Subject: Mower for steep banks, 300 a year

We maintain dikes, railway cuttings and road embankments from our own depots. Our people still cut the steepest banks on foot with brush cutters, and we want them off the slope. We need a radio-controlled tracked mower, with a snow blade so that it earns its keep in winter. We would take 300 a year.

It must drive up, down and across 35-degree banks at 2.5 km/h or more. If the engine dies there, it must hold, and still drive itself down. It should cut at least 950 mm wide, at 30 to 130 mm, set from the transmitter. Our insurer caps knife tips at 100 m/s. A stop button on the machine, or loss of radio, must stop tracks and knives. Hidden stumps are common, and the machine will run into them at full pull, forwards and backwards.

The blade should clear the width the tracks run on and lift 30 kg of snow. One person must be able to take it off. We may hang other front tools on later.

Our trailers take 2,000 x 1,800 mm and 550 kg. Low branches limit the height to 900 mm. Our depot chargers are 48 V. Expect wet grass, dust, road salt and -15 to 35 °C.

We pay for every repair. Our fitters have spanners, hex keys and a half-inch breaker bar, and must change knives, tracks and other wearing parts with those.

We can pay 14,000 euros each. We assume you have the usual machinery-builder's shop for cutting, forming, machining, welding, painting and assembly, and the usual outside foundries, forges, moulders, heat treaters, electronics and component suppliers.

The designer's answer:

**What a 35-degree bank asks**

I start with a working mass of 420 kg. On 35 degrees the slope takes 420 x 9.81 x sin 35 = 2,360 N before any rolling resistance. At the trailer's limit of 550 kg it would take 3,100 N. The second large load is a stump met at full track pull, so whatever pull I install, the deck and the blade must stand.

The engine-off demand decides the drive. A hydrostatic transmission would climb as well, but it is dead when the engine is. I choose a petrol-electric hybrid: the engine turns the knives by belt and also a 4 kW generator, with batteries on the rail that joins generator and track motors.

Each track gets a bought 48 V, 1,500 W motor with a planetary reducer of 35:1. That gives 4.8 x 35 x 0.94 = 158 N m. The nine-tooth sprocket works at 103 mm radius, so both tracks pull 2 x 158 / 0.103 = 3,070 N. At the controllers' 60 A the torque is 263 N m and the pull 5,100 N. The reducer is rated at 280 N m. At 3,000 rpm the sprocket turns at 86 rpm and lays 648 mm a turn, which is 3.3 km/h. The 15 N m spring brake holds 15 x 35 = 525 N m at the sprocket, where the bank asks 122.

Track tension must not reach the reducer. A separate hub with two 6206 bearings carries the sprocket shaft, and the reducer's hollow output only turns it. The sprocket stands outboard, so the outer bearing sees 72/37 = 1.95 times the pull, about 5,000 N at peak before the track's preload.

**Where the engine sits**

If the engine stood on the frame, its belts would have to follow a deck that rises 133 mm. The nearer spindle is 280 mm from the crankshaft, so the belt would run 25 degrees out of line and jump off. The 18 kW V-twin therefore rides on the deck and every pulley keeps its plane. The price is a deck of roughly 1,550 N to lift, an estimate still to be weighed.

With the deck up, the engine's top is 740 mm above the ground. A battery 167 mm tall on top of it would break the 900 mm limit, so batteries and electronics go in a flat box behind, where they also balance the engine.

One rotor would need a circle over 950 mm long plus guarding. The deck has to end ahead of the drive motors, and is only 955 mm long on its longer side. Two staggered rotors of 550 mm fit and cut 1,060 mm. Their paths overlap by 40 mm, and their circles clear each other by about 8 mm, so they need no timing. At the engine's 3,600 rpm the tips would run at 104 m/s. Pulleys of 140 and 160 mm pitch diameter bring the spindles to 3,150 rpm and the tips to 91 m/s.

Each rotor has its own B belt and sprung jockey. The jockey arm has a 13 mm square for the breaker bar, and the belts come out through a hatch under the clutch. The knives swing on alloy steel sleeves, each held by one M12 bolt.

**Lifting and guiding the deck**

A cross shaft between the sides would pass through the engine and the generator. Instead each side has a 3,000 N actuator, a tie bar, two bell-crank levers and two links. The worst point is at the top: 775 N a side on a 162 mm arm, through a tilted link, against 70 mm at the tie bar, which is about 1,960 N. The control board reads both actuators and holds back the one that leads.

Links don't stop a deck from swinging, so two posts slide in self-aligning bushes. Stumps size them. With the stump behind the right rotor, the nearer post takes 0.77 x 3,070 = 2,360 N at a 250 mm lever. On 25 mm diameter that would be 385 N/mm², and up to 890 with a hit at the deck's corner. The posts are therefore 35 mm thick, which brings these down to 140 and 324. Mild steel would still yield, so they are hardened, chromed shaft. Bars of 40 x 20 x 3 tube behind the front curtains, along the closed part of the rear wall and ahead of the curtain at its open part take the push of a low stump at rated pull. In front, with the deck down, one taller than 95 mm meets the pan's folded lip, or ahead of it the blade's lift frame, and one of 20 to 45 mm passes under the bar to the knives. That gap stays open: the front bars must come down as low as the rear ones.

**Frame, tracks and what the price allows**

The frame is 50 x 3 square tube. Each track hangs on a beam folded from 5 mm plate, joined by leaning channel legs. A tongue of each leg's web runs up to the rail's upper corner, so that a skid turn doesn't bend the rail's 3 mm wall.

At 300 a year, press tools for deck, beams and box would not earn back their cost, so these are laser-cut and folded. The sprocket and idler have shapes that would take long to machine from solid, so they are sand-cast in ductile iron with 2 degrees of draft. Rollers are turned from black acetal, which needs no paint to wear off in salt. Hubs, spindles and axles are turned. The price also settles the batteries: four sealed lead units make 48 V and a fifth starts the engine. A lithium pack would be lighter but dearer, and the mass limit leaves room for lead.

Tracks, motors, reducers, actuators, engine, clutch, generator, bearings and belts are bought. An M16 screw pushes each idler fork forward; backing it off frees 40 mm, and the track levers off.

**The snow blade**

The blade is 4 mm wear plate folded into a shallow scoop. Its arms fork over a 40 mm tube between two push arms that stay on the machine, and one M12 bolt a side holds it. Snow asks 294 N x 0.76 m = 225 N m, and the 19 kg plate with its arms and tube about 175 more. At a 365 mm arm that is about 1,100 N, shared by two 3,000 N actuators. Their rods end in 45 mm slots, so the blade floats on the ground and the actuators can't jack the tracks up. The front brackets have spare pin holes and sockets for later tools.

**Cables, fuel and assembly**

Motor leads drop through glands in the box floor. The deck's loom hangs in a loop on the right, because it moves 133 mm. The fuel hose has its own clips away from the cables. The tank outlet sits in a walled collector fed from both ends, so that a side slope doesn't starve it.

The frame is welded, tapped and coated first. Running gear, drives, box and tank follow. The deck is built up on the bench with engine and cutters, and the chassis is lowered over it. Then come guides, levers and lift actuators, and the snow blade last.

**Check against the brief**

- 35 degrees: pull met at 420 kg, with 700 N left for rolling. At 490 kg only about 310 N is left, and at 550 kg it needs more than rated torque. If rolling takes more, the reducers must go to 40:1, for 3,510 N at 2.9 km/h, and the controllers down to 55 A. Sideways, the outer lugs stand 802 mm from the centre; even with all its mass at 740 mm the machine would tip only at 47 degrees. Grip on wet grass, fore-and-aft balance, engine oil supply and fuel feed at 35 degrees are to be tested. The grip needed is tan 35 = 0.70, and the engine's maker must allow that tilt.
- Speed: met, 3.3 km/h at rated motor speed.
- Engine failure: holding met on brake torque. Driving down isn't shown: the slope can feed back 2,360 x 0.93 = 2,200 W, the batteries may take 6 A, so a brake resistor must be added. Distance on 20 Ah is to be tested.
- 48 V charging: met for the four track batteries; the starter battery charges only from the engine, so a 48-to-12 V charger must be added.
- Cut: met, 1,060 mm wide and 20 to 153 mm high. The deck doesn't float, so its skids meet a hump first.
- Tip speed: met, 91 m/s at the governed 3,600 rpm. 100 m/s comes at 3,950, so the no-load speed must be sealed below that.
- Stop: the button drops the drive contactor, closes the track brakes, opens the clutch and earths the ignition. Stopping times and the receiver's fail-safe are to be tested. For loss of radio the model shows only that receiver; the board must be made to drop the same relays.
- Stumps: met by the posts on steady pull; the blow, 290 J at 490 kg and the 3.9 km/h that the generator's voltage allows, is to be worked out. At peak pull the left front bar sees 5,100 x 630 / 4 / 2,600 = 310 N/mm² and the open rear's bar 245, over the 235 of their steel, and the lift frame's tube 490, over 355: all three must be stiffened. The rest is to be tested. At rated pull a hit at the deck's very corner would put about 540 N/mm² into a post 25 mm thick, and at the controllers' peak about 890; the core of such a shaft yields at roughly 400. At 35 mm the peak gives 890 x (25/35)³ = 324 N/mm². At the open left rear a low stump could reach the knives in reverse, so a bar stands there ahead of the curtain, as low as the one on the rear wall so that no stump passes under it to the knives. A prop ties it to the deck's top. Whether cut grass still gets out over it is to be tested.
- Trailer size: met, 1,720 x 1,660 mm with the blade on. Height: met, 740 mm at most.
- Mass: met by adding up the pieces, which with the full snow kit gives nearer 490 kg against 550, to be weighed.
- Snow load: met on actuator force. Cleared width: met. The tracks run on 1,620 mm and the blade is 1,660 mm wide, 20 mm past each track, which the 1,800 mm trailer still takes. It lies back, so it carries snow better than it rolls it aside.
- Blade removal: two bolts; one person handling it is to be tested.
- Later front tools: prepared with 50 x 25 x 3 sockets and spare 10.3 mm pin holes; their strength is to be worked out for each tool.
- Depot tools: met by layout for belts, knives and tracks; times to be tested. Bearings and bushes are pressed in, which these tools can't do. Wheels, hubs, spindles, levers, links, jockey arms and the blade's lift frame are therefore supplied as bolt-on spares with these already pressed in, which makes the spares dearer.
- Salt, wet, dust, cold and 35 °C heat: to be tested.
- 300 a year at 14,000 euros: not costed, which must come before release. Folded plate, lead batteries and bought drives serve it.

design.py (build123d, millimetres) builds the pieces and their assembly, and ends with product, the parts list, where each made piece names the folder of its shop programs. Its other words: bodies: what moves as one, the first standing still; joins: how the copies of a body hold; joints: a tree, each at 0 in the pose drawn; stops: copies that meet at the end of a range; loops: pins that close a linkage; couples: gears, screws, belts and cables; rolls: how it runs on the floor; springs: their two ends; cables: drawn only; order: each copy with the way it comes from, and how far; show: about six seconds of the product at work; along: threaded on before the wire is fixed; bends: pressed aside as the other moves; yearly: how many are made in a year; spec: the ratings, loads, sizes and flows of such a product; drives: what moves each axis; tools: tool points with their payload. Part 1 of 5:

FILE: design.py
"""Radio-controlled tracked slope mower with a lifting twin-rotor deck and a snow blade.

x points to the rear, z up, -y is the machine's left. Sizes across are given for the right side.
"""

import math
from functools import cache

from build123d import *


SIDES = (-1, 1)  # left, right
UP, DOWN, REAR, FRONT = (0, 0, 1), (0, 0, -1), (1, 0, 0), (-1, 0, 0)
ON = (Align.CENTER, Align.CENTER, Align.MIN)
UNDER = (Align.CENTER, Align.CENTER, Align.MAX)
CLEAR = {4: 4.5, 5: 5.5, 6: 6.6, 8: 9, 10: 11, 12: 13.5}  # ISO 273 medium
PITCH = {4: 0.7, 5: 0.8, 6: 1, 8: 1.25, 10: 1.5, 12: 1.75, 16: 2}
CLINCH = {5: (6.4, 8.7, 2), 6: (8.7, 11, 4)}  # self-clinching nuts: hole, body, height
LEAD_IN = 0.5
PLATE, THICK_PLATE, BRACKET, FOLDED = 8, 10, 6, 5  # plate thicknesses
FOLD_R = 6  # inside radius of folded 5 mm plate


def polar(length, degrees):
    return length * math.cos(math.radians(degrees)), length * math.sin(math.radians(degrees))


def square(half):
    return [(x, y) for x in (-half, half) for y in (-half, half)]


# Main frame
TUBE, TUBE_WALL, TUBE_R = 50, 3, 5
RAIL_Y, RAIL_Z = 537, 425
RAIL_OUT, RAIL_IN = RAIL_Y + TUBE / 2, RAIL_Y - TUBE / 2
RAIL_TOP, RAIL_UNDER = RAIL_Z + TUBE / 2, RAIL_Z - TUBE / 2
NOSE_X, CORNER, MITRE = -667, 137, 22.5  # front tube's axis, corner cut-off, mitre
FRAME_END = 363
CROSS_Z, CROSS_HALF = 325, 600  # rear cross tube
END_PLATE_H, END_BOLT_Z = 105, (466, 492)
SPACERS = {8: (14, 2.5), 12: (20, 3)}  # by bolt: the tube welded across a hollow section, which keeps it from being crushed
SPACER_HOLE = {bolt: d + 0.25 for bolt, (d, _) in SPACERS.items()}
CLIP_X, CLIP_Y = (200, 60, -150, -330), 527  # for the blade actuators' leads
BEARER_Y, BEARER_END = 150, 615  # under the box's batteries
LEG_X, LEG_W, LEG_DEPTH, LEG_LEAN, LEG_FOOT_Y = (-287.5, FRAME_END - 27.5), 55, 62, 25, 683

# Running gear
TRACK_Y, TRACK_W, TRACK_PITCH, TRACK_T, TRACK_CORD = 720, 180, 72, 22, 9
TREAD_H, GUIDE_H, GUIDE_GAP, GUIDE_W = 18, 24, 26, 20
SIPE_W, SIPE_DEPTH, SIPE_AT = 3, 4, (32, 45, 58, 71)
POCKET_L, POCKET_DEPTH = 40, 16  # for the sprocket's teeth
ROLLER_X, ROLLER_R, ROLLER_W, ROLLER_GROOVE, ROLLER_GROOVE_R = (-315, -60, 160, 415), 55, 136, 72, 29
ROLLER_Z = TREAD_H + TRACK_T + ROLLER_R
IDLER_X, IDLER_Z, IDLER_R, RIM_W, WHEEL_HUB_W, WHEEL_HUB_R = -495, 240, 118, 24, 66, 36
IDLER_RIM, IDLER_WEB = 16, 12
CARRIER_X, CARRIER_Z, CARRIER_R, CARRIER_FOOT = 70, 296, 60, 90
SPROCKET_X, SPROCKET_Z, TEETH, SPROCKET_R, TOOTH_H, SPROCKET_W = 518, 240, 9, 94, 13, 20
DRAFT, CASTING_STOCK = 2, 2.5
BEAM_W, BEAM_TOP, BEAM_FRONT, BEAM_REAR, BEAM_LOBE, BEAM_ARCH = 150, 195, -332, 412, 32, 104
BEAM_IN = TRACK_Y - BEAM_W / 2
WEB_X, WEB_H = (-320, -172, -83, -14, 335), 34  # cross webs under legs, sleeve and lug
FORK_GAP, FORK_EYE, BRIDGE_X = 70, 28, -372
SLEEVE, STEM, STEM_WALL, SLEEVE_X = 70, 60, 4, (-322, -165)
STEM_Z, STEM_END, TENSION_TRAVEL = BEAM_TOP + SLEEVE / 2, -150, 40
LUG_X, LUG_T, LUG_W, LUG_H, GUSSET_L = -90, 20, 70, 62, 62
B6204, B6205, B6206 = (20, 28.6, 47, 14), (25, 33.6, 52, 15), (30, 40.3, 62, 16)  # bore, inner ring, outside, width
TIGHT, TIGHT_ACETAL, TIGHT_BUSH = 0.012, 0.2, 0.04  # interference of bearing seats in steel (k5 and N7) and in acetal, and of bushes
SLIDING, ROLLER_FLOAT, SPINDLE_FLOAT = 0.02, 1, 0.5  # play of a floating seat (G6), and room behind its ring: for a warm roller's growth, for a warm shaft's
SUPPORT_RING = (20.1, 28, 2)  # DIN 988 S 20
AXLE_D, END_TAP = 25, 28

# Track drive; heights run outward from the beam's inner face
DRIVE_PILOT, DRIVE_BOLT_R, DRIVE_PLATE_R = 72, 52, 78
BRACE_Z, BRACE_Y, BRACE_END = 306, 470, SPROCKET_X + 25
HUB_FLANGE, HUB_D, HUB_L, HUB_SPIGOT, HUB_BORE, SEAL_W = 126, 80, 55, 5, 54, 7
SEAT_IN = B6206[3] - HUB_SPIGOT
SEAT_OUT = HUB_L - SEAL_W - B6206[3]
CLIP_GROOVE = (28.6, 1.6)  # DIN 471 30
KEYED_D, KEY_W, KEY_H, KEY_DEPTH, KEYWAY_TO = 25, 8, 7, 4, 15.8  # DIN 6885
DRIVE_KEY_L, DRIVE_KEY_AT, DRIVE_SHAFT = 40, (-33, 75), (-55, 99)
SPROCKET_HUB_D, SPROCKET_NOSE_D, SPROCKET_HUB = 58, 40, (-27, -17, 25)
RATIO, REDUCER_D, REDUCER_L, MOTOR_FLANGE, MOTOR_BOLT, MOTOR_L, MOTOR_SHAFT = 35, 120, 130, 110, 45, 160, 19
REDUCER_Y = BEAM_IN - THICK_PLATE
MOTOR_Y = REDUCER_Y - REDUCER_L
MOTOR_FLANGE_T, MOTOR_KEY_DEPTH, MOTOR_KEY_AT, BRAKE_L = 12, 3.5, 15.5, 43
WASHER_D, WASHER_T = 36, 4

# Deck lift
PIVOT_X, LEVER_UP, LEVER_LEAN, LEVER_DOWN, LEVER_HANG = (-223, 122), 105, 11, 165, 20
LEVER_TOP = polar(LEVER_UP, 90 - LEVER_LEAN)
LEVER_END = polar(LEVER_DOWN, LEVER_HANG - 90)
EYE_R, DECK_LIFT = 16, 133
LINK_L, LINK_LEAN = 170, 13.5
LINK_END = polar(LINK_L, LINK_LEAN - 90)
HANGER_DX, HANGER_Z = LEVER_END[0] + LINK_END[0], RAIL_Z + LEVER_END[1] + LINK_END[1]
ACT_Y, ACT_PIN_X, ACT_PIN_Z, ACT_IN, ACT_STROKE, ACT_PIN = 565, 242, 590, 280, 100, 10.3
TIE_W, TIE_H = 30, 20
TIE_Z, TIE_OUT = RAIL_Z + LEVER_TOP[1], ACT_Y + TIE_W / 2
BUSH_GAP, BUSH_FLANGE, BUSH_L, SHOULDER_L = 0.5, 1, 10, 12
LEVER_Y = TIE_OUT + BUSH_GAP + BUSH_FLANGE
LEVER_OUT = LEVER_Y + THICK_PLATE
LINK_Y = LEVER_OUT + BUSH_GAP + BUSH_FLANGE
BOSS_D, BOSS_HOLE, SPIGOT_HOLE, GUARD_TAP = 32, 25, 20, 18
POST_X, POST_Y, POST_D, POST_TOP = -48, 468, 35, 540
GUIDE_X, GUIDE_Z, GUIDE_BOLT_X, GUIDE_BUSH = (-92, 36), 464, (-52, 22), (52, 70, 82, 10, 67)  # as LMF35: body, length, flange, its thickness, holes' circle
GUIDE_FOOT_T, SHIM = 12, 2  # the shim is chosen to bring the bush over its post
FOOT_D, FOOT_H, FOOT_FLOOR, FOOT_BORE = 50, 60, 10, POST_D + 0.1

# Deck
DECK_X, DECK_HALF, DECK_TOP, DECK_T, DECK_R, DECK_HEM, DECK_LIP = (-355, 455), 543, 140, 3, 3, 15, 45
RIB, RIB_WALL, RIB_R, RIB_X, RIB_HALF = 40, 2, 4, (-327, 300), 535
STRINGER_W, STRINGER_X = 70, (RIB_X[0] + RIB / 2, RIB_X[1] - RIB / 2)
DECK_NOSE, DECK_STEP, CHEEK_END = -500, 93, -295  # left of the step the pan reaches further forward, over the leading rotor, and is open at the rear
BAR = (30, 15, 2, 4)  # the skids' hollow section: width, height, wall, corner
TOE_BAR, BAR_SET_BACK, TOE_Z = (40, 20, 3, 6), 15, 55  # that of the toe bars and the rear bars, which meet stumps
TAIL_X, TAIL_PROP_Y = 400, -40  # the bar across the open rear, and its prop; they leave room to fit the curtain and its nuts
SKID_X, SKID_RAMP, BAFFLE_R = (DECK_NOSE + 15, DECK_X[1] + BAR[0] + 15), 45, 293
DECK_IN, DECK_DEPTH = DECK_HALF - DECK_T, DECK_TOP - DECK_HEM
DECK_DRAIN_D, DECK_DRAIN_OFF = 10, 12  # a drain in each corner between ribs and stringers, so far from both
DECK_DRAINS = [(x, s * (POST_Y - STRINGER_W / 2 - DECK_DRAIN_OFF)) for x in (STRINGER_X[0] + DECK_DRAIN_OFF, STRINGER_X[1] - DECK_DRAIN_OFF) for s in SIDES]
CURTAIN_T, CURTAIN_Z, CURTAIN_BOLT_Z, STRIP_W, LONG_CURTAIN, SHORT_CURTAIN = 5, (DECK_HEM, 130), 115, 28, (620, 5), (435, 4)  # length and bolts
ENGINE_X, ENGINE_Z, ENGINE_BOLT, PEDESTAL_HALF, PEDESTAL_HOLE = -180, 268, 90, 150, 200  # four bolts on a 254 circle
BELT_WINDOW, BELT_WINDOW_Z, PEDESTAL_R, CLUTCH_LEAD_AT = {-1: (-225, 105), 1: (-230, 180)}, 208, 8, (105, 232)
HATCH_D, HATCH_COVER, HATCH_BOLT = 200, (220, 236), (50, 108)  # the belts come out through it
ROTORS, ROTOR_R, BELT_Z = ((-65, -255), (167, 255)), 275, (166, 188)
CLUTCH_R, SPINDLE_PULLEY_R, JOCKEY_R, JOCKEY_OFF = 70, 80, 45, (147, 143)  # pitch radii; the jockeys stand where a BX42 and a BX53 are tight
JOCKEY_ARM, JOCKEY_TAIL, TAIL_ANGLE, JOCKEY_ANGLES, JOCKEY_SWING = 130, 105, -125, (116, 200), (-12, 18)  # the swing: to a worn belt, and off to change one
JOCKEY_BOSS_H, JOCKEY_HUB, JOCKEY_SLEEVE, WRENCH_SQUARE = 2, (30, 22), 25, 13  # the square takes a 1/2 inch breaker bar
JOCKEY_Z = DECK_TOP + JOCKEY_BOSS_H + BUSH_GAP + BUSH_FLANGE
SPRING_WIRE, SPRING_D, SPRING_FREE, SPRING_SPAN, SPRING_ANGLE = 3.5, 28, 140, 195, -83  # 290 N as fitted, 235 N at the jockey
SPRING_PIN_D, SPRING_NECK, SPRING_GROOVE, SPRING_Z = 12, 8, 4, JOCKEY_Z + THICK_PLATE + 5
STOP_PIN_X, STOP_PIN_W, STOP_PIN_FOOT, STOP_PIN_TOP, FIELD_SLOT = ENGINE_X - 86, 14, 40, 232, (12, 18)  # the slot leaves the field free on its bearing
GENERATOR_X, GENERATOR_BOLT, GENERATOR_SLOT, GENERATOR_BELT_Z, CRANK_PULLEY_R, GENERATOR_PULLEY_R = 115, 60, 30, 249, 62.5, 50
BELT_A, BELT_B = (13, 8, 3.3), (17, 11, 4.2)  # ISO 4184: width, height, pitch line below the top
CRANK_D, CRANK_KEY, CRANK_KEY_DEPTH, CRANK_KEY_AT, CRANK_END, CRANK_SHOULDER = 25.4, 6.35, 3.6, -51, 161, 262
SPINDLE_Z = DECK_TOP - DECK_T  # the heights of the spindle run from here
SPINDLE_D, SPINDLE_FLANGE, SPINDLE_BOLT_R, SPINDLE_TOP, SPINDLE_LOW, SPINDLE_BORE = 66, 116, 47, 11, -52, 45
PULLEY_L, PULLEY_GROOVE_AT, CUTTER_HUB_L, CUTTER_HUB_D, CUTTER_PILOT, NOSE_D = 58, 18, 45, 54, 44, 32
SPINDLE_KEY_L, SPINDLE_KEY_AT = 25, (-75, 40)
CUTTER_Z = SPINDLE_Z + SPINDLE_LOW - CUTTER_HUB_L
KNIFE_AT, KNIFE_W, KNIFE_T, KNIFE_DROP, KNIFE_CRANK, KNIFE_PLAY, BEVEL, BEVEL_FROM = 150, 50, 5, 14.5, (28, 67), 0.5, 30, 75
KNIFE_R, WING_X, WING_L, WING_RISE = 13, (80, 115), 30, 25  # the wing lifts the grass and blows it out
KNIFE_SLEEVE = (20, 12.2, KNIFE_T + 2 * KNIFE_PLAY)  # outside, bore, length
GUARD_X, GUARD_HALF, GUARD_Y, GUARD_TOP, GUARD_T, GUARD_HOLES = (-10, 20), 245, (153, 415), 224, 1.5, ((-205, 332), (-145, 400), (205, 332))
COVER_X, COVER_Z, COVER_T, COVER_BOLT_X, COVER_BOLT_Z = (8, 222), (222, 455), 2, (40, 190), 238
COVER_LEAD_AT, LOOM_CLIP_SIZE, HOSE_CLIP_SIZE = (100, 292), (34, 30), (11, 17)  # clips: bore, and its distance from the screw

# Front brackets and snow blade
WRAP_REAR, WRAP_CHAMFER, WRAP_IN, WRAP_H = -445, 44, 282, 60
RAIL_PAD_L, RAIL_PAD_BOLT_X, NOSE_PAD_L, NOSE_PAD_BOLT_Y = 82, (-505, -460), 128, (302, 383)
STRUT_X, STRUT_W, STRUT_LEAN, STRUT_L = -605, 25, 28, 105
CLEVIS_Y, CLEVIS_PIN, SPARE_PIN = 350, (-605, 440), (-700, 480)
CLEVIS_GAP, FLOAT = 29.5, 45  # the rods' pins rise in slots once the blade lies on the ground
BLADE_HALF, BLADE_T, BLADE_R, BLADE_CORNER = 830, 4, 12, 85
BLADE = ((-1064, 82), (-989, 90), (-857, 201), (-807, 307))  # the front face: lip, two folds, top
ARM_PIVOT, ARM_BOSS_Y, ARM_BOSS_D = (-225, 132), 587, 30
PUSH_ARM_Y = ARM_BOSS_Y - BUSH_GAP - BUSH_FLANGE - THICK_PLATE
ARM_Y = PUSH_ARM_Y - THICK_PLATE
ARM_TUBE, ARM_TUBE_D, ARM_TUBE_WALL, ARM_TAB_PIN = (-545, 95), 40, 3, (-590, 116)
ARM_TUBE_HALF = PUSH_ARM_Y + THICK_PLATE + 7  # it is welded on the push arms' outer faces only, which leaves the inner ones flat for the forks
ARM_BOLT_AT, ARM_FORK = (-625, 97), (15, 36)  # the fork: its reach behind the tube's axis and its half height
BLADE_ACT_OUT = math.dist(ARM_TAB_PIN, CLEVIS_PIN) - ACT_IN
BLADE_DROP = 34  # of the rods, until the lip meets a level floor; the rest of their stroke goes into the slots

# Control box and tank
BOX_REAR, BOX_HALF, BOX_FLOOR, BOX_TOP, BOX_T, BOX_CHAMFER = 632, 620, 350, 605, 2, (510, 508)
BOX_FLANGE, LID_LIP, LID_SCREW_X, LID_SCREW_Z, LID_SCREW_Y = 36, 20, 383, 370, (-520, -260, 0, 260, 520)
BOX_IN = BOX_FLOOR + BOX_T
LEDGE_W, FOAM_T, FOAM_GAP = 15, 4.5, 3  # foam tape, free and squeezed by a third
DRAIN_D, DRAINS = 8, [(x, s * 598) for x in (440, 605) for s in SIDES]
BOX_BOLT_Y = (-540, -215, 215, 540)
STOP_AT, POWER_AT, METER_AT, METER = (452, 124), (446, 2), (452, -110), (36, 60)
ISOLATOR_AT, SOCKET_AT, FAN_AT, AERIAL_AT, PANEL_HOLE = (500, 553), (421, 556), (424, 478), (500, 553), 22.3
FAN, FAN_PITCH, FAN_DEPTH, FILTER_T = 80, 71.5, 25, 8
GROMMET_HOLE, GROMMET_BORE, GLAND_D, GLAND_BORE, MOTOR_LEAD_AT = 25, 19, 25, 18, (570, 410)
LOOMS = ((-596, 535), (596, 535), (545, 526), (545, 566))
BATTERY, BATTERY_X, BATTERIES, CLAMP_BOLT_Y = (181, 77, 167), 510, 5, 214
BATTERY_Y = [(k - (BATTERIES - 1) / 2) * BATTERY[1] for k in range(BATTERIES)]
BATTERY_Z, POLE_INSET, POLE_Y, POLE_H = BOX_IN + BOX_T, 14, 24, 6
TRAY_H, TRAY_RIM, LINER_W, PAD_T, PAD_GAP = 25, 28, 20, 10, 7  # foam round the pack and on top of it takes up the cases' tolerance and swelling
TRAY_IN = (BATTERY[0] + 2 * PAD_GAP, BATTERIES * BATTERY[1] + 2 * PAD_GAP)
CLAMP_Z, CLAMP_SPACER = BATTERY_Z + BATTERY[2] + PAD_GAP, (10, 1.5)
CONTROLLER_AT, CONTROLLER_HOLES = (515, 510), [(x, y) for x in (-87, 87) for y in (-40, 40)]
BOARD_AT, BOARD, BOARD_INSET, STANDOFF = (515, 305), (190, 130, 1.6), 6, (7.1, 10)
BOARD_HOLES = [(a * (BOARD[0] / 2 - BOARD_INSET), b * (BOARD[1] / 2 - BOARD_INSET)) for a in (-1, 0, 1) for b in SIDES]
TERMINALS = {"supply": (-74, 58), "deck": (-41, 58), "blade": (16, 58), "clutch": (37, 58), "engine": (57, 58), "contactor": (76, 58),  # on the board
             "travel": (-55, -58), "radio": (-38, -58), "height": (-20, -58), "fan": (50, -58), "stop": (70, -58)}
CONTACTOR_AT, BATTERY_FUSE_AT, FUSE_AT, REGULATOR_AT = ((x, -300) for x in (450, 505, 548, 596))
FUSE_BOX_AT, EAR_Y, EAR_T, RECEIVER_AT = (480, 412), 42, 4, (394, 400)
TANK_X, TANK_Y, TANK_Z, TANK_BACK, TANK_EAR = 290, (-345, 485), (358, 548), 2, 24
TANK_BOLTS = [(y, z) for y in (TANK_Y[0] - 14, TANK_Y[1] + 14) for z in (380, 526)]
FILLER_AT, FILLER_D, VENT_AT, COCK_AT, OUTLET_L = (326, 445), 40, (340, 400), (326, sum(TANK_Y) / 2), 12
COLLECTOR, BAFFLE_TONGUE, FEED_TUBE, FEED_OFF = 240, 170, (16, 1.5, 228), (16, 14)  # between the baffles; the tubes' diameter, wall and length, and their place from the outlet

# Fasteners: thread and length; for shoulder screws the shoulder, its length and the thread's length
AXLE_BOLT, HUB_BOLT, MOTOR_SCREW, TENSION_BOLT = (10, 25), (8, 35), (8, 25), (16, 120)
FRAME_BOLT, STRUT_BOLT, GUIDE_BOLT, GUIDE_SCREW, FOOT_BOLT = (8, 70), (12, 50), (8, 65), (6, 12), (10, 30)
SHORT_BOLT, GENERATOR_SCREW, JOCKEY_BOLTS, CRANK_BOLT, KNIFE_BOLT, ARM_BOLT = (8, 12), (6, 16), ((10, 35), (10, 55)), (11.1, 32), (12, 35), (12, 40)
COVER_BOLT, CURTAIN_BOLT, CLAMP_BOLT = (6, 12), (6, 20), (6, 190)
LID_SCREW, FLOOR_SCREW, BOARD_SCREW, FAN_SCREW, VENT_SCREW = (5, 8), (5, 10), (4, 8), (4, 45), (4, 20)
PIVOT_SCREW, LINK_SCREW, ACT_SCREW, JOCKEY_SCREW = (16, SHOULDER_L, 18), (12, SHOULDER_L, 16), (10, 40, 13), (16, 25, 18)
DRIVE_KEY, SPINDLE_KEY, MOTOR_KEY, ENGINE_KEY = (KEY_W, KEY_H, DRIVE_KEY_L), (KEY_W, KEY_H, SPINDLE_KEY_L), (6, 6, 20), (CRANK_KEY, CRANK_KEY, 84)


def face_of(edges):
    face = Face(Wire(edges))
    return face if face.normal_at().Z > 0 else -face


def outline(corners):
    """A closed shape through corners (x, y) or (x, y, radius)."""
    points, ends = [Vector(c[0], c[1]) for c in corners], []
    for k, corner in enumerate(corners):
        p, r = points[k], corner[2] if len(corner) > 2 else 0
        a, b = (points[k - 1] - p).normalized(), (points[(k + 1) % len(points)] - p).normalized()
        half = math.acos(max(-1, min(1, a.dot(b)))) / 2
        ends.append((p + a * (r / math.tan(half)), p + (a + b).normalized() * (r / math.sin(half) - r), p + b * (r / math.tan(half))) if r else (p,))
    edges = []
    for here, following in zip(ends, ends[1:] + ends[:1]):
        if len(here) == 3:
            edges.append(Edge.make_three_point_arc(*here))
        if (following[0] - here[-1]).length > 1e-6:
            edges.append(Edge.make_line(here[-1], following[0]))
    return face_of(edges)


def folded(line, t, r):
    """The section of a folded sheet: one face follows the line, the metal lies to its left, r is the inside radius."""
    points = [Vector(*p) for p in line]
    ways = [(b - a).normalized() for a, b in zip(points, points[1:])]
    left = [Vector(-w.Y, w.X) for w in ways]
    near, far = [], []
    for p, a, b in zip(points, left[:1] + left, left + left[-1:]):
        turn, q = a.cross(b).Z, p + (a + b) * (t / (1 + a.dot(b)))
        radii = (0, 0) if abs(turn) < 1e-9 else (r + t, r) if turn > 0 else (r, r + t)
        near.append((p.X, p.Y, radii[0]))
        far.append((q.X, q.Y, radii[1]))
    return outline(near + far[::-1])


def wraps(wheels):
    """A band that runs anticlockwise round wheels (x, y, r): the angles at which it meets and leaves each."""
    leaves = [math.atan2(b[1] - a[1], b[0] - a[0]) - math.acos((a[2] - b[2]) / math.dist(a[:2], b[:2])) for a, b in zip(wheels, wheels[1:] + wheels[:1])]
    return [(leaves[k - 1], leaves[k - 1] + (leaves[k] - leaves[k - 1]) % math.tau) for k in range(len(wheels))]


def on_wheel(wheel, angle, more=0):
    return Vector(wheel[0] + (wheel[2] + more) * math.cos(angle), wheel[1] + (wheel[2] + more) * math.sin(angle))


def band(wheels, more=0):
    """The shape inside that band, grown by more."""
    angles, edges = wraps(wheels), []
    for k, (wheel, (a, b)) in enumerate(zip(wheels, angles)):
        edges.append(Edge.make_three_point_arc(*(on_wheel(wheel, t, more) for t in (a, (a + b) / 2, b))))
        edges.append(Edge.make_line(on_wheel(wheel, b, more), on_wheel(wheels[(k + 1) % len(wheels)], b, more)))
    return face_of(edges)


def band_length(wheels, more=0):
    return sum((w[2] + more) * (b - a) + (on_wheel(w, b) - on_wheel(v, b)).length for w, v, (a, b) in zip(wheels, wheels[1:] + wheels[:1], wraps(wheels)))


def profile(corners):
    """The half section of a turned piece, (radius, z) or (radius, z, chamfer), ready to revolve about Z."""
    points, cut = [Vector(c[0], c[1]) for c in corners], []
    for k, corner in enumerate(corners):
        p = points[k]
        near = (points[k - 1], points[(k + 1) % len(points)])
        cut += [p + (q - p).normalized() * corner[2] for q in near] if len(corner) > 2 else [p]
    return Plane.XZ * outline([(p.X, p.Y) for p in cut])


def holes(places, d):
    """Round holes in the sketch that is being drawn."""
    with Locations(*places):
        Circle(d / 2, mode=Mode.SUBTRACT)


def bore(place, d, depth):
    """A hole in the piece that is being built, from a place along its z axis."""
    with Locations(place):
        Cylinder(d / 2, depth, align=ON, mode=Mode.SUBTRACT)


def aim(point, axis, across=None):
    return Location(Plane(origin=point, z_dir=axis, x_dir=across or (UP if axis[0] and not axis[2] else REAR)))


def outward(s, x, y, z):
    return aim((x, s * y, z), (0, s, 0))


def inward(s, x, y, z):
    return aim((x, s * y, z), (0, -s, 0))


def upright(s, x, y, z, t):
    """For a plate drawn in side view, which fills y to y + t on side s."""
    return aim((x, s * y + t * (s > 0), z), (0, -1, 0))


def crosswise(x, y, z):
    """For a plate drawn in end view, which fills from x rearward."""
    return aim((x, y, z), REAR, (0, 1, 0))


SIDE_VIEW, END_VIEW = Plane.XZ, Plane.YZ

# The track's way, from the sprocket over the top: 39 links of 72 along its cords
TRACK_WHEELS = [(SPROCKET_X, SPROCKET_Z, SPROCKET_R), (CARRIER_X, CARRIER_Z, CARRIER_R), (IDLER_X, IDLER_Z, IDLER_R), (ROLLER_X[0], ROLLER_Z, ROLLER_R), (ROLLER_X[-1], ROLLER_Z, ROLLER_R)]
LINKS = round(band_length(TRACK_WHEELS, TRACK_CORD) / TRACK_PITCH)
LINK_PITCH = band_length(TRACK_WHEELS, TRACK_CORD) / LINKS


def on_track(link):
    """A place on the track's inner face, so many links on from the sprocket's rear: x along it, z outward."""
    angles = wraps(TRACK_WHEELS)
    run = (link * LINK_PITCH + (-angles[0][0] % math.tau) * (SPROCKET_R + TRACK_CORD)) % (LINKS * LINK_PITCH)
    for wheel, following, (a, b) in zip(TRACK_WHEELS, TRACK_WHEELS[1:] + TRACK_WHEELS[:1], angles):
        arc, straight = (b - a) * (wheel[2] + TRACK_CORD), on_wheel(following, b) - on_wheel(wheel, b)
        if run <= arc + straight.length:
            angle = a + min(run, arc) / (wheel[2] + TRACK_CORD)
            point = on_wheel(wheel, angle) + straight.normalized() * max(run - arc, 0)
            return aim(point, (math.cos(angle), math.sin(angle), 0), (-math.sin(angle), math.cos(angle), 0))
        run -= arc + straight.length


def jockey_at(rotor, off):
    """The jockey pulley stands half way along the belt, on its slack side."""
    way = (Vector(*rotor) - Vector(ENGINE_X, 0)).normalized()
    return (ENGINE_X + rotor[0]) / 2 - off * way.Y, rotor[1] / 2 + off * way.X


def curtain_bolts(length, count):
    return [(k - (count - 1) / 2) * length / count for k in range(count)]


JOCKEYS = [jockey_at(rotor, off) for rotor, off in zip(ROTORS, JOCKEY_OFF)]
JOCKEY_FRAMES = [Pos(*jockey) * Rot(0, 0, angle) * Pos(-JOCKEY_ARM, 0) for jockey, angle in zip(JOCKEYS, JOCKEY_ANGLES)]  # on the pivot, x toward the jockey
SPRING_FRAMES = [frame * Rot(0, 0, TAIL_ANGLE) * Pos(JOCKEY_TAIL, 0) * Rot(0, 0, SPRING_ANGLE) for frame in JOCKEY_FRAMES]  # on the tail's pin, x along the spring
SPRING_ANCHORS = [frame * Pos(SPRING_SPAN, 0) for frame in SPRING_FRAMES]
CUTTER_BELTS = [[(ENGINE_X, 0, CLUTCH_R), (*rotor, SPINDLE_PULLEY_R), (*jockey, JOCKEY_R)] for rotor, jockey in zip(ROTORS, JOCKEYS)]
GENERATOR_BELT = [(ENGINE_X, 0, CRANK_PULLEY_R), (GENERATOR_X, 0, GENERATOR_PULLEY_R)]
DRIVE_BOLTS = [polar(DRIVE_BOLT_R, 45 + 90 * k) for k in range(4)]
SPINDLE_BOLTS = [polar(SPINDLE_BOLT_R, 45 + 90 * k) for k in range(4)]
GUIDE_SCREWS = [polar(GUIDE_BUSH[4] / 2, 45 + 90 * k) for k in range(4)]
ENGINE_BOLTS = [(ENGINE_X + x, y) for x, y in square(ENGINE_BOLT)]
GENERATOR_BOLTS = [(GENERATOR_X + x, y) for x, y in square(GENERATOR_BOLT)]
HATCH_BOLTS = [(ENGINE_X + a * HATCH_BOLT[0], s * HATCH_BOLT[1]) for s in SIDES for a in SIDES]
GUARD_POSTS = [(x + s * dx, s * y) for s, x in zip(SIDES, GUARD_X) for dx, y in GUARD_HOLES]
CONTROLLER_SCREWS = [(CONTROLLER_AT[0] + x, s * CONTROLLER_AT[1] + y) for s in SIDES for x, y in CONTROLLER_HOLES]
SWITCHGEAR_SCREWS = [(x, y + a * EAR_Y) for x, y in (CONTACTOR_AT, BATTERY_FUSE_AT, FUSE_AT, REGULATOR_AT) for a in SIDES] + [(FUSE_BOX_AT[0] + a * EAR_Y, s * FUSE_BOX_AT[1]) for s in SIDES for a in SIDES]
STANDOFFS = [(BOARD_AT[0] + x, BOARD_AT[1] + y) for x, y in BOARD_HOLES]
CURTAINS = [(DECK_NOSE, (DECK_STEP - DECK_HALF) / 2, LONG_CURTAIN), (DECK_X[1] - DECK_T, (DECK_STEP - DECK_HALF) / 2, LONG_CURTAIN),  # the face that each hangs on, its middle and its size
            (DECK_X[0], (DECK_STEP + DECK_IN) / 2, SHORT_CURTAIN)]
CURTAIN_BOLTS = [(x, y + dy) for x, y, size in CURTAINS for dy in curtain_bolts(*size)]
FAN_SCREWS = [(FAN_AT[0] + x, FAN_AT[1] + z) for x, z in square(FAN_PITCH / 2)]


# ---- Main frame ----


def box_tube(w, h, wall, r, start, end, mitres=(0, 0)):
    """Hollow section along X; a mitre leaves the -y side longer."""
    with BuildPart() as tube:
        with BuildSketch(END_VIEW.offset(start - w)):
            RectangleRounded(w, h, r)
            RectangleRounded(w - 2 * wall, h - 2 * wall, r - wall, mode=Mode.SUBTRACT)
        extrude(amount=end - start + 2 * w)
        a, b = (w * math.tan(math.radians(m)) for m in mitres)
        extrude(outline([(start - a, -w), (end + b, -w), (end - b, w), (start + a, w)]), amount=h, both=True, mode=Mode.INTERSECT)
    return tube.part


def round_tube(d, wall, half):
    with BuildPart() as tube:
        with BuildSketch():
            Circle(d / 2)
            Circle(d / 2 - wall, mode=Mode.SUBTRACT)
        extrude(amount=half, both=True)
    return tube.part


@cache
def make_frame_spacer():
    return round_tube(*SPACERS[8], TUBE / 2)


@cache
def make_strut_spacer():
    return round_tube(*SPACERS[12], STRUT_W / 2)


@cache
def make_side_rail():
    with BuildPart() as rail:
        add(box_tube(TUBE, TUBE, TUBE_WALL, TUBE_R, NOSE_X + CORNER, FRAME_END - PLATE, (MITRE, 0)))
        for x in PIVOT_X:
            bore(aim((x, -TUBE / 2, 0), (0, 1, 0)), BOSS_HOLE, TUBE)
        for x in GUIDE_BOLT_X:
            bore(aim((x, -TUBE / 2, 0), (0, 1, 0)), SPACER_HOLE[8], TUBE)
        for x in RAIL_PAD_BOLT_X:
            bore(Pos(x, 0, -TUBE / 2), SPACER_HOLE[8], TUBE)
        for x in CLIP_X:
            bore(Pos(x, RAIL_Y - CLIP_Y, -TUBE / 2), CLEAR[6], TUBE)  # through, so that one rail serves both sides
    return rail.part


@cache
def make_corner_tube():
    return box_tube(TUBE, TUBE, TUBE_WALL, TUBE_R, -CORNER / math.sqrt(2), CORNER / math.sqrt(2), (MITRE, MITRE))


@cache
def make_front_tube():
    with BuildPart() as tube:
        add(box_tube(TUBE, TUBE, TUBE_WALL, TUBE_R, CORNER - RAIL_Y, RAIL_Y - CORNER, (MITRE, MITRE)))
        for x in [s * y for s in SIDES for y in NOSE_PAD_BOLT_Y]:
            bore(Pos(x, 0, -TUBE / 2), SPACER_HOLE[8], TUBE)
    return tube.part


@cache
def make_cross_tube():
    with BuildPart() as tube:
        add(box_tube(TUBE, TUBE, TUBE_WALL, TUBE_R, -CROSS_HALF, CROSS_HALF))
        for x in BOX_BOLT_Y:
            bore(Pos(x, 0, -TUBE / 2), SPACER_HOLE[8], TUBE)
    return tube.part


@cache
def make_end_plate():
    with BuildPart() as plate:
        with BuildSketch():
            add(outline([(-TUBE / 2, 0), (TUBE / 2, 0), (TUBE / 2, END_PLATE_H, 10), (-TUBE / 2, END_PLATE_H, 10)]))
            holes([(0, z - RAIL_UNDER) for z in END_BOLT_Z], 8)
        extrude(amount=PLATE)
    return plate.part


@cache
def make_leg():
    """A leaning channel whose flanks are notched round the rail above and the track beam below.
    A tongue of its web runs on to the rail's upper corner; the welds go round it and round the flanks' tips."""
    cos, sin = polar(1, LEG_LEAN)
    fold = 2 * FOLDED

    def local(y, z):
        return (y - LEG_FOOT_Y) * cos + (z - BEAM_TOP) * sin, (z - BEAM_TOP) * cos - (y - LEG_FOOT_Y) * sin

    def at_y(depth, y):
        return -depth, (LEG_FOOT_Y - depth * cos - y) / sin

    def at_z(depth, z):
        return -depth, (z - BEAM_TOP + depth * sin) / cos

    foot, head, tongue = at_z(fold, BEAM_TOP), at_y(fold, RAIL_OUT), at_y(FOLDED, RAIL_OUT)
    with BuildPart() as leg:
        extrude(folded([(LEG_W / 2, -LEG_DEPTH), (LEG_W / 2, 0), (-LEG_W / 2, 0), (-LEG_W / 2, -LEG_DEPTH)], FOLDED, FOLDED), amount=RAIL_Z, both=True)
        flank = [(1, foot[1]), (1, head[1]), head, local(RAIL_OUT, RAIL_UNDER), at_z(LEG_DEPTH, RAIL_UNDER), at_y(LEG_DEPTH, BEAM_IN), local(BEAM_IN, BEAM_TOP), foot]
        extrude(END_VIEW * outline(flank), amount=LEG_W, both=True, mode=Mode.INTERSECT)
        with Locations((0, -FOLDED / 2, head[1])):
            Box(LEG_W - 2 * fold, FOLDED, tongue[1] - head[1], align=ON)
    return leg.part


def track_beam(s):
    low = ROLLER_Z - BEAM_LOBE
    edge = [(BEAM_FRONT, BEAM_TOP + 1), (BEAM_FRONT, BEAM_TOP - 15), (ROLLER_X[0] - 48, low, 22)]
    for a, b in zip(ROLLER_X, ROLLER_X[1:]):  # an arch between each two rollers
        edge += [(a + 25, low, 40), (a + 80, BEAM_ARCH, 80), (b - 80, BEAM_ARCH, 80), (b - 25, low, 40)]
    edge += [(ROLLER_X[-1] + 48, low, 22), (BEAM_REAR + 12, BEAM_TOP - 15), (BEAM_REAR, BEAM_TOP - 15), (BEAM_REAR, BEAM_TOP + 1)]
    with BuildPart() as beam:
        section = folded([(BEAM_W / 2, low), (BEAM_W / 2, BEAM_TOP), (-BEAM_W / 2, BEAM_TOP), (-BEAM_W / 2, low)], FOLDED, FOLD_R)
        extrude(END_VIEW * section, amount=SPROCKET_X, both=True)
        with BuildSketch(SIDE_VIEW) as flank:
            add(outline(edge))
            holes([(x, ROLLER_Z) for x in ROLLER_X], CLEAR[10])
        extrude(flank.sketch, amount=BEAM_W, both=True, mode=Mode.INTERSECT)
        bore(aim((ARM_PIVOT[0], 0, ARM_PIVOT[1]), (0, -s, 0)), ARM_BOSS_D + 0.3, BEAM_W)
    return beam.part


@cache
def make_left_beam():
    return track_beam(-1)


@cache
def make_right_beam():
    return track_beam(1)


@cache
def make_beam_web():
    half = BEAM_W / 2 - FOLDED
    with BuildPart() as web:
        extrude(outline([(-half, -WEB_H), (half, -WEB_H), (half, 0, FOLD_R + 1), (-half, 0, FOLD_R + 1)]), amount=BRACKET)
    return web.part


@cache
def make_drive_brace():
    """Ties the top of the drive plate to the cross tube, against the pull of the track."""
    x = FRAME_END + TUBE
    with BuildPart() as brace:
        extrude(outline([(x, BRACE_Y), (x + 12, BRACE_Y), (BRACE_END, REDUCER_Y - 12), (BRACE_END, REDUCER_Y), (x, REDUCER_Y)]), amount=BRACKET)
    return brace.part


@cache
def make_box_bearer():
    x = FRAME_END + TUBE
    with BuildPart() as bearer:
        extrude(outline([(x, CROSS_Z - TUBE / 2 + TUBE_R), (BEARER_END, BOX_FLOOR - 14, 5), (BEARER_END, BOX_FLOOR), (x, BOX_FLOOR)]), amount=BRACKET)
    return bearer.part


@cache
def make_drive_plate():
    x = FRAME_END - SPROCKET_X
    with BuildPart() as plate:
        with BuildSketch():
            add(band([(0, 0, DRIVE_PLATE_R), (x + 10, DRIVE_PLATE_R - 10, 10), (x + 10, -105, 10), (-90, -105, 10)]))
            holes([(0, 0)], DRIVE_PILOT)
            holes(DRIVE_BOLTS, CLEAR[8])
        extrude(amount=THICK_PLATE)
    return plate.part


@cache
def make_actuator_post():
    with BuildPart() as post:
        with BuildSketch():
            foot = RAIL_UNDER + 8 - ACT_PIN_Z
            add(band([(0, 0, 13), (-9, foot + 4, 4), (54, foot + 4, 4), (50, -105, 8)]))
            holes([(0, 0)], ACT_PIN)
        extrude(amount=BRACKET)
    return post.part


def boss(d, length, spigot, spigot_length, thread, depth):
    """A welded boss: z = 0 is its shoulder, the spigot goes down into the wall, the thread starts at the top."""
    inside = [(thread / 2, length, LEAD_IN), (thread / 2, length - depth), (0, length - depth), (0, -spigot_length)] if depth else [(thread / 2, length, LEAD_IN), (thread / 2, -spigot_length)]
    with BuildPart() as part:
        revolve(profile([(spigot / 2 - 0.1, -spigot_length, LEAD_IN), (spigot / 2 - 0.1, 0), (d / 2, 0), (d / 2, length, 1), *inside]), Axis.Z)
    return part.part


@cache
def make_lever_boss():
    return boss(BOSS_D, TIE_OUT - RAIL_OUT, BOSS_HOLE, TUBE, 12, END_TAP)


@cache
def make_arm_boss():
    """Goes through the beam's inner flank and butts on the outer one; it is welded to both."""
    length = BEAM_IN + BEAM_W - FOLDED - ARM_BOSS_Y
    with BuildPart() as part:
        revolve(profile([(0, 0), (ARM_BOSS_D / 2, 0, 1), (ARM_BOSS_D / 2, length, 1), (6, length, LEAD_IN), (6, length - END_TAP), (0, length - END_TAP)]), Axis.Z)
    return part.part


@cache
def make_idler_sleeve():
    return box_tube(SLEEVE, SLEEVE, STEM_WALL, 8, *SLEEVE_X)


@cache
def make_tension_lug():
    with BuildPart() as lug:
        with BuildSketch():
            add(outline([(-LUG_W / 2, 0), (LUG_W / 2, 0), (LUG_W / 2, LUG_H, 5), (-LUG_W / 2, LUG_H, 5)]))
            holes([(0, STEM_Z - BEAM_TOP)], 16)
        extrude(amount=LUG_T)
    return lug.part


@cache
def make_gusset():
    with BuildPart() as gusset:
        extrude(outline([(0, 0), (GUSSET_L, 0), (GUSSET_L, 10), (25, LUG_H - 6), (0, LUG_H - 6)]), amount=BRACKET)
    return gusset.part


def ear(foot, height, r, hole, t):
    """A plate that tapers from its foot to a round eye."""
    with BuildPart() as plate:
        with BuildSketch():
            add(band([(0, height, r), (2 - foot / 2, 2, 2), (foot / 2 - 2, 2, 2)]))
            holes([(0, height)], hole)
        extrude(amount=t)
    return plate.part


@cache
def make_carrier_post():
    return ear(CARRIER_FOOT, CARRIER_Z - BEAM_TOP, 22, CLEAR[10], BRACKET)


# ---- Running gear ----


def seats(bearing, low, high, through, tight=TIGHT, low_tight=None, end_float=0):
    """The bore of a wheel or housing, from its top down: a seat at each end, with a shoulder for the outer ring. The lower seat is deeper by the end float."""
    r, low_r, w = (bearing[2] - tight) / 2, (bearing[2] - (low_tight or tight)) / 2, bearing[3]
    return [(r, high, LEAD_IN), (r, high - w), (through / 2, high - w), (through / 2, low + w + end_float), (low_r, low + w + end_float), (low_r, low, LEAD_IN)]


@cache
def make_bottom_roller():
    w, g = ROLLER_W / 2, ROLLER_GROOVE / 2
    tread = [(ROLLER_R, -w, 2), (ROLLER_R, -g, 2), (ROLLER_GROOVE_R, -g), (ROLLER_GROOVE_R, g), (ROLLER_R, g, 2), (ROLLER_R, w, 2)]
    with BuildPart() as roller:
        revolve(profile(tread + seats(B6204, -w, w, 36, TIGHT_ACETAL, end_float=ROLLER_FLOAT)), Axis.Z)
    return roller.part


@cache
def make_carrier_roller():
    w, g = WHEEL_HUB_W / 2, RIM_W / 2
    hub = WHEEL_HUB_R - 2
    tread = [(hub, -w, 1), (hub, -g), (CARRIER_R, -g, 2), (CARRIER_R, g, 2), (hub, g), (hub, w, 1)]
    with BuildPart() as roller:
        revolve(profile(tread + seats(B6204, -w, w, 36, TIGHT_ACETAL, end_float=ROLLER_FLOAT)), Axis.Z)
    return roller.part


def axle(length, wheel):
    r, end, collar = (B6204[0] + TIGHT) / 2, length / 2, wheel / 2 - B6204[3]
    half = [(0, end - END_TAP), (5, end - END_TAP), (5, end, LEAD_IN), (r, end, LEAD_IN), (r, collar), (AXLE_D / 2, collar)]
    with BuildPart() as part:
        revolve(profile(half + [(c[0], -c[1], *c[2:]) for c in half[::-1]]), Axis.Z)
    return part.part


@cache
def make_roller_axle():
    return axle(BEAM_W - 2 * FOLDED, ROLLER_W)


@cache
def make_idler_axle():
    return axle(FORK_GAP, WHEEL_HUB_W)


def idler_casting(stock=0):
    """The idler as it leaves the sand, parted at z = 0; stock stands on the hub's ends."""
    lean, w, g = math.tan(math.radians(DRAFT)), WHEEL_HUB_W / 2 + stock, RIM_W / 2
    rim, inner = IDLER_R, IDLER_R - IDLER_RIM
    half = [(0, w), (WHEEL_HUB_R, w), (WHEEL_HUB_R + w * lean, IDLER_WEB / 2, 5), (inner - g * lean, IDLER_WEB / 2, 3), (inner, g, 2), (rim - g * lean, g, 2)]
    with BuildPart() as casting:
        revolve(Plane.XZ * outline(half + [(rim, 0)] + [(c[0], -c[1], *c[2:]) for c in half[::-1]]), Axis.Z)
    return casting.part


@cache
def make_idler():
    w = WHEEL_HUB_W / 2
    with BuildPart() as idler:
        add(idler_casting())
        revolve(profile([(0, w + 1), (B6204[2], w + 1), (B6204[2], w), *seats(B6204, -w, w, 36), (B6204[2], -w), (B6204[2], -w - 1), (0, -w - 1)]), Axis.Z, mode=Mode.SUBTRACT)
    return idler.part


@cache
def make_fork_plate():
    x, z = BRIDGE_X - IDLER_X, STEM_Z - IDLER_Z
    with BuildPart() as plate:
        with BuildSketch():
            add(band([(0, 0, FORK_EYE), (x - 1, z + 1 - STEM / 2, 1), (x - 1, z + STEM / 2 - 1, 1)]))
            holes([(0, 0)], CLEAR[10])
        extrude(amount=PLATE)
    return plate.part


@cache
def make_fork_bridge():
    with BuildPart() as plate:
        with BuildSketch():
            RectangleRounded(FORK_GAP + 2 * PLATE + 10, STEM + 6, 3)
            Circle(5, mode=Mode.SUBTRACT)  # vent
        extrude(amount=THICK_PLATE)
    return plate.part


@cache
def make_fork_stem():
    return box_tube(STEM, STEM, STEM_WALL, 8, BRIDGE_X + THICK_PLATE, STEM_END)


@cache
def make_stem_cap():
    with BuildPart() as plate:
        with BuildSketch():
            RectangleRounded(STEM - 3, STEM - 3, 6)
        extrude(amount=THICK_PLATE)
    return plate.part


def keyway(to=KEYWAY_TO, width=KEY_W):
    return outline([(0, -width / 2), (to, -width / 2), (to, width / 2), (0, width / 2)])


def keyseat(z, length, d=KEYED_D, width=KEY_W, depth=KEY_DEPTH):
    """A round-ended seat on the +x side of the shaft that is being built."""
    with BuildSketch(Plane((d / 2 - depth, 0, z), x_dir=UP, z_dir=REAR)) as seat:
        SlotOverall(length, width)
    extrude(seat.sketch, amount=depth, dir=REAR, mode=Mode.SUBTRACT)


def sprocket_casting(stock=0):
    """The sprocket as it leaves the sand, parted at z = 0; stock stands on the hub's ends."""
    tip, low, high = SPROCKET_R + TOOTH_H, SPROCKET_HUB[0] - stock, SPROCKET_HUB[2] + stock
    tooth = [(SPROCKET_R - 6, -17), (tip, -8, 4), (tip, 8, 4), (SPROCKET_R - 6, 17)]
    with BuildPart() as casting:
        with BuildSketch() as teeth:
            Circle(SPROCKET_R)
            with PolarLocations(0, TEETH):
                add(outline(tooth))
        with BuildSketch(mode=Mode.PRIVATE) as hub:
            Circle(SPROCKET_HUB_D / 2)
        for way, end in ((1, high), (-1, low)):
            extrude(teeth.sketch, amount=way * SPROCKET_W / 2, taper=DRAFT)
            extrude(hub.sketch, amount=end, taper=DRAFT)
        fillet(casting.edges().filter_by(lambda e: abs(abs((e @ 0).Z) - SPROCKET_W / 2) < 0.01 and math.hypot((e @ 0).X, (e @ 0).Y) < SPROCKET_HUB_D / 2), 3)
    return casting.part


@cache
def make_sprocket():
    low, shoulder, high = SPROCKET_HUB
    with BuildPart() as sprocket:
        add(sprocket_casting())
        revolve(profile([(SPROCKET_NOSE_D / 2 - 1, low), (SPROCKET_HUB_D, low), (SPROCKET_HUB_D, shoulder), (SPROCKET_NOSE_D / 2, shoulder), (SPROCKET_NOSE_D / 2, low + 1)]), Axis.Z, mode=Mode.SUBTRACT)
        revolve(profile([(0, low), (KEYED_D / 2 + 1, low), (KEYED_D / 2, low + 1), (KEYED_D / 2, high - 1), (KEYED_D / 2 + 1, high), (0, high)]), Axis.Z, mode=Mode.SUBTRACT)
        extrude(keyway(), amount=high - low, both=True, mode=Mode.SUBTRACT)
    return sprocket.part


@cache
def make_drive_hub():
    r, pilot = (B6206[2] - TIGHT) / 2, DRIVE_PILOT / 2 - 0.03
    outside = [(pilot, -HUB_SPIGOT, LEAD_IN), (pilot, 0), (HUB_FLANGE / 2, 0, LEAD_IN), (HUB_FLANGE / 2, THICK_PLATE, LEAD_IN), (HUB_D / 2, THICK_PLATE), (HUB_D / 2, HUB_L, 1)]
    inside = [(r, HUB_L, 1), (r, SEAT_OUT), (HUB_BORE / 2, SEAT_OUT), (HUB_BORE / 2, SEAT_IN), (r, SEAT_IN), (r, -HUB_SPIGOT, LEAD_IN)]
    with BuildPart() as hub:
        revolve(profile(outside + inside), Axis.Z)
        for x, y in DRIVE_BOLTS:
            bore(Pos(x, y), CLEAR[8], THICK_PLATE)
    return hub.part


@cache
def make_sprocket_shaft():
    (low, high), seat, keyed, step = DRIVE_SHAFT, (B6206[0] + TIGHT) / 2, KEYED_D / 2 - 0.02, HUB_L - SEAL_W - 0.5
    groove = [(seat, -HUB_SPIGOT - CLIP_GROOVE[1]), (CLIP_GROOVE[0] / 2, -HUB_SPIGOT - CLIP_GROOVE[1]), (CLIP_GROOVE[0] / 2, -HUB_SPIGOT), (seat, -HUB_SPIGOT)]
    with BuildPart() as shaft:
        revolve(profile([(0, low), (keyed, low, 1), (keyed, -11), (seat, -11, LEAD_IN), *groove, (seat, SEAT_IN), (18, SEAT_IN), (18, SEAT_OUT), (seat, SEAT_OUT), (seat, step, LEAD_IN), (keyed, step), (keyed, high, 1), (5, high, LEAD_IN), (5, high - END_TAP), (0, high - END_TAP)]), Axis.Z)
        for z in DRIVE_KEY_AT:
            keyseat(z, DRIVE_KEY_L)
    return shaft.part


@cache
def make_end_washer():
    with BuildPart() as washer:
        with BuildSketch():
            Circle(WASHER_D / 2)
            Circle(11.5 / 2, mode=Mode.SUBTRACT)
        extrude(amount=WASHER_T)
    return washer.part


# ---- Deck lift ----


@cache
def make_lift_lever():
    pivot, top, end, neck, knee = (0, 0, 30), (*LEVER_TOP, EYE_R), (*LEVER_END, EYE_R), (5, 58, 20), (14, -100, 24)
    with BuildPart() as lever:
        with BuildSketch():
            for pair in ([top, neck], [neck, pivot], [pivot, knee], [knee, end]):
                add(band(pair))
            holes([(0, 0)], 18)
            holes([LEVER_TOP], 14)
            holes([LEVER_END], 10)
        extrude(amount=THICK_PLATE)
    return lever.part


@cache
def make_lift_link():
    with BuildPart() as link:
        with BuildSketch():
            add(band([(0, 0, EYE_R), (*LINK_END, EYE_R)]))
            holes([(0, 0), LINK_END], 14)
        extrude(amount=THICK_PLATE)
    return link.part


@cache
def make_tie_bar():
    span = PIVOT_X[1] - PIVOT_X[0]
    with BuildPart() as bar:
        Box(span + 2 * EYE_R, TIE_W, TIE_H)
        for a in SIDES:
            bore(aim((a * span / 2, -TIE_W / 2, 0), (0, 1, 0)), 10, TIE_W)
    return bar.part


@cache
def make_tie_ear():
    return ear(44, ACT_PIN_Z - TIE_Z + TIE_H / 2 - 5, 14, ACT_PIN, FOLDED)


@cache
def make_guide_plate():
    back, (front, rear) = RAIL_IN - SHIM - POST_Y, (x - POST_X for x in GUIDE_X)
    with BuildPart() as plate:
        with BuildSketch():
            add(outline([(front, back), (front, -42, 12), (42, -42, 12), (rear, back - GUIDE_FOOT_T), (rear, back)]))
            holes([(0, 0)], GUIDE_BUSH[0] + 0.4)
            holes(GUIDE_SCREWS, GUIDE_SCREW[0])
        extrude(amount=PLATE)
    return plate.part

@cache
def make_guide_foot():
    with BuildPart() as plate:
        with BuildSketch():
            add(outline([(GUIDE_X[0], GUIDE_Z), (GUIDE_X[0], RAIL_UNDER + 5, 5), (GUIDE_X[1], RAIL_UNDER + 5, 5), (GUIDE_X[1], GUIDE_Z)]))
            holes([(x, RAIL_Z) for x in GUIDE_BOLT_X], 8)
        extrude(amount=GUIDE_FOOT_T)
    return plate.part


@cache
def make_guide_shim():
    with BuildPart() as shim:
        with BuildSketch():
            with Locations((sum(GUIDE_X) / 2, RAIL_Z)):
                RectangleRounded(GUIDE_X[1] - GUIDE_X[0], TUBE - 2 * TUBE_R, 5)
            holes([(x, RAIL_Z) for x in GUIDE_BOLT_X], CLEAR[8])
        extrude(amount=SHIM)
    return shim.part


@cache
def make_guide_post():
    length = POST_TOP - DECK_TOP - FOOT_FLOOR
    with BuildPart() as post:
        revolve(profile([(0, END_TAP), (5, END_TAP), (5, 0, LEAD_IN), (POST_D / 2, 0, 1), (POST_D / 2, length, 1), (5, length, LEAD_IN), (5, length - END_TAP), (0, length - END_TAP)]), Axis.Z)
    return post.part


@cache
def make_post_washer():
    """Too wide to pass the guide bush."""
    return ring(11.5, POST_D + 10, WASHER_T)


@cache
def make_post_foot():
    """Its socket is bored after welding, square to the deck."""
    r = FOOT_BORE / 2
    with BuildPart() as foot:
        revolve(profile([(CLEAR[10] / 2, 0), (FOOT_D / 2, 0, LEAD_IN), (FOOT_D / 2, FOOT_H, 1), (r, FOOT_H, LEAD_IN), (r, FOOT_FLOOR), (CLEAR[10] / 2, FOOT_FLOOR)]), Axis.Z)
    return foot.part


# ---- Deck and cutter ----


def tray(x, y, t, r, along_x, along_y):
    """A top at z = 0 with walls folded down: their depths at the two x ends and the two y ends, 0 for none. The corners are relieved."""
    fold = t + r
    gap_x, gap_y = [fold + 1 if d else 0 for d in along_x], [fold + 1 if d else 0 for d in along_y]

    def section(ends, depths, gaps):
        return folded([(ends[1], -depths[1])] * bool(depths[1]) + [(ends[1], 0), (ends[0], 0)] + [(ends[0], -depths[0])] * bool(depths[0]), t, r)

    with BuildPart() as part:
        extrude(SIDE_VIEW.offset(gap_y[1] - y[1]) * section(x, along_x, gap_x), amount=y[1] - y[0] - sum(gap_y), dir=(0, -1, 0))
        extrude(END_VIEW.offset(x[0] + gap_x[0]) * section(y, along_y, gap_y), amount=x[1] - x[0] - sum(gap_x), dir=REAR)
    return part.part


@cache
def make_deck_pan():
    """The step keeps both front lips 160 or more from the knives. Cut grass leaves under the rear lip, left of the step"""
    (front, rear), relief, step = DECK_X, DECK_T + DECK_R + 1, DECK_STEP
    with BuildPart() as pan:
        for x, left, right in ((DECK_NOSE, relief - DECK_HALF, step), (front, step, DECK_HALF - relief)):  # top, front lips and rear wall
            extrude(SIDE_VIEW.offset(-left) * folded([(rear, -DECK_DEPTH), (rear, 0), (x, 0), (x, -DECK_LIP)], DECK_T, DECK_R), amount=right - left, dir=(0, 1, 0))
        with Locations((front, step + DECK_T / 2)):  # relief in the step's corner
            Box(2 * relief, DECK_T, DECK_LIP, align=UNDER, mode=Mode.SUBTRACT)
        with Locations((rear, (step - DECK_HALF) / 2, -DECK_LIP)):
            Box(2 * DECK_T, step + DECK_HALF, DECK_DEPTH, align=UNDER, mode=Mode.SUBTRACT)
        for s, x in zip(SIDES, (DECK_NOSE, front)):  # side walls; below the folds they reach into the corners, which are welded shut
            wall = [(s * DECK_HALF, -DECK_DEPTH), (s * DECK_HALF, 0), (s * (DECK_HALF - 2 * relief), 0)]
            extrude(END_VIEW.offset(x + relief) * folded(wall[::s], DECK_T, DECK_R), amount=rear - x - 2 * relief, dir=REAR)
            with Locations(((x + rear) / 2, s * (DECK_HALF - DECK_T / 2), -relief)):
                Box(rear - x, DECK_T, DECK_DEPTH - relief, align=UNDER)
            for middle, depth in ((x + DECK_T / 2, DECK_LIP), (rear - DECK_T / 2, DECK_DEPTH if s > 0 else DECK_LIP)):
                with Locations((middle, s * (DECK_IN - relief / 2 - LEAD_IN), -relief)):
                    Box(DECK_T, relief, depth - relief, align=UNDER)
        with BuildSketch() as cuts:
            with Locations(*ROTORS):
                Circle(SPINDLE_D / 2 + 0.2)
                with Locations(*SPINDLE_BOLTS):
                    Circle(CLEAR[8] / 2)
            with Locations(*JOCKEY_FRAMES):
                Circle(SPIGOT_HOLE / 2)
            with Locations(*SPRING_ANCHORS):
                Circle(SPRING_NECK / 2 + 0.1)
            with Locations(*ENGINE_BOLTS):
                Circle(14)  # a socket reaches the engine bolts through these
            with Locations(*[(POST_X, s * POST_Y) for s in SIDES]):
                Circle(CLEAR[10] / 2)
            with Locations(*GUARD_POSTS):
                Circle(5)
            with Locations((ENGINE_X, 0)):
                Circle(HATCH_D / 2)
            with Locations(*HATCH_BOLTS):
                Circle(CLINCH[6][0] / 2)
            with Locations(*DECK_DRAINS):
                Circle(DECK_DRAIN_D / 2)
        extrude(cuts.sketch, amount=-DECK_T, mode=Mode.SUBTRACT)
        for x in PIVOT_X:
            bore(aim((x + HANGER_DX, -DECK_HALF, HANGER_Z - DECK_TOP), (0, 1, 0)), SPIGOT_HOLE, 2 * DECK_HALF)
        for x, y in CURTAIN_BOLTS:
            bore(aim((x, y, CURTAIN_BOLT_Z - DECK_TOP), REAR), CLEAR[6], DECK_T)
    return pan.part


@cache
def make_deck_cheek():
    """Closes the step in the pan's front."""
    x = DECK_NOSE + DECK_T
    with BuildPart() as cheek:
        extrude(outline([(x, DECK_HEM, 10), (CHEEK_END, DECK_HEM, 10), (CHEEK_END, SPINDLE_Z), (x, SPINDLE_Z, DECK_R + 1)]), amount=DECK_T)
    return cheek.part


@cache
def make_deck_baffle():
    """Stands at 45 degrees beside the trailing rotor: it leads the grass round, and props the rear wall. x = 0 is its middle."""
    half = (DECK_X[1] - DECK_T - ROTORS[1][0]) * math.sqrt(2) - BAFFLE_R - DECK_T
    with BuildPart() as baffle:
        extrude(outline([(-half, DECK_HEM), (half, DECK_HEM), (half, SPINDLE_Z, 2 * DECK_R), (-half, SPINDLE_Z, 2 * DECK_R)]), amount=DECK_T)
    return baffle.part


@cache
def make_skid():
    """Stiffens the hem of a side wall, and rides over humps on its ramped ends."""
    return box_tube(*BAR, *SKID_X, (-SKID_RAMP, -SKID_RAMP))


@cache
def make_skid_gusset():
    """Props the skid from a hanger boss, close to where the knives pass."""
    low, high = DECK_HEM + BAR[0], HANGER_Z - BOSS_D / 2
    with BuildPart() as gusset:
        extrude(outline([(DECK_HALF, low), (DECK_HALF + BAR[1] - BAR[3], low), (TIE_OUT, high - 6), (TIE_OUT, high), (DECK_HALF + 4, high), (DECK_HALF, high - 4)]), amount=BRACKET)
    return gusset.part


@cache
def make_toe_bar():
    """Halves the opening behind a front curtain, and stops a foot."""
    return box_tube(*TOE_BAR, -DECK_IN, DECK_STEP - DECK_T)


@cache
def make_skirt_bar():
    """The right toe bar; a second one stiffens the rear wall's hem."""
    return box_tube(*TOE_BAR, DECK_STEP, DECK_IN)
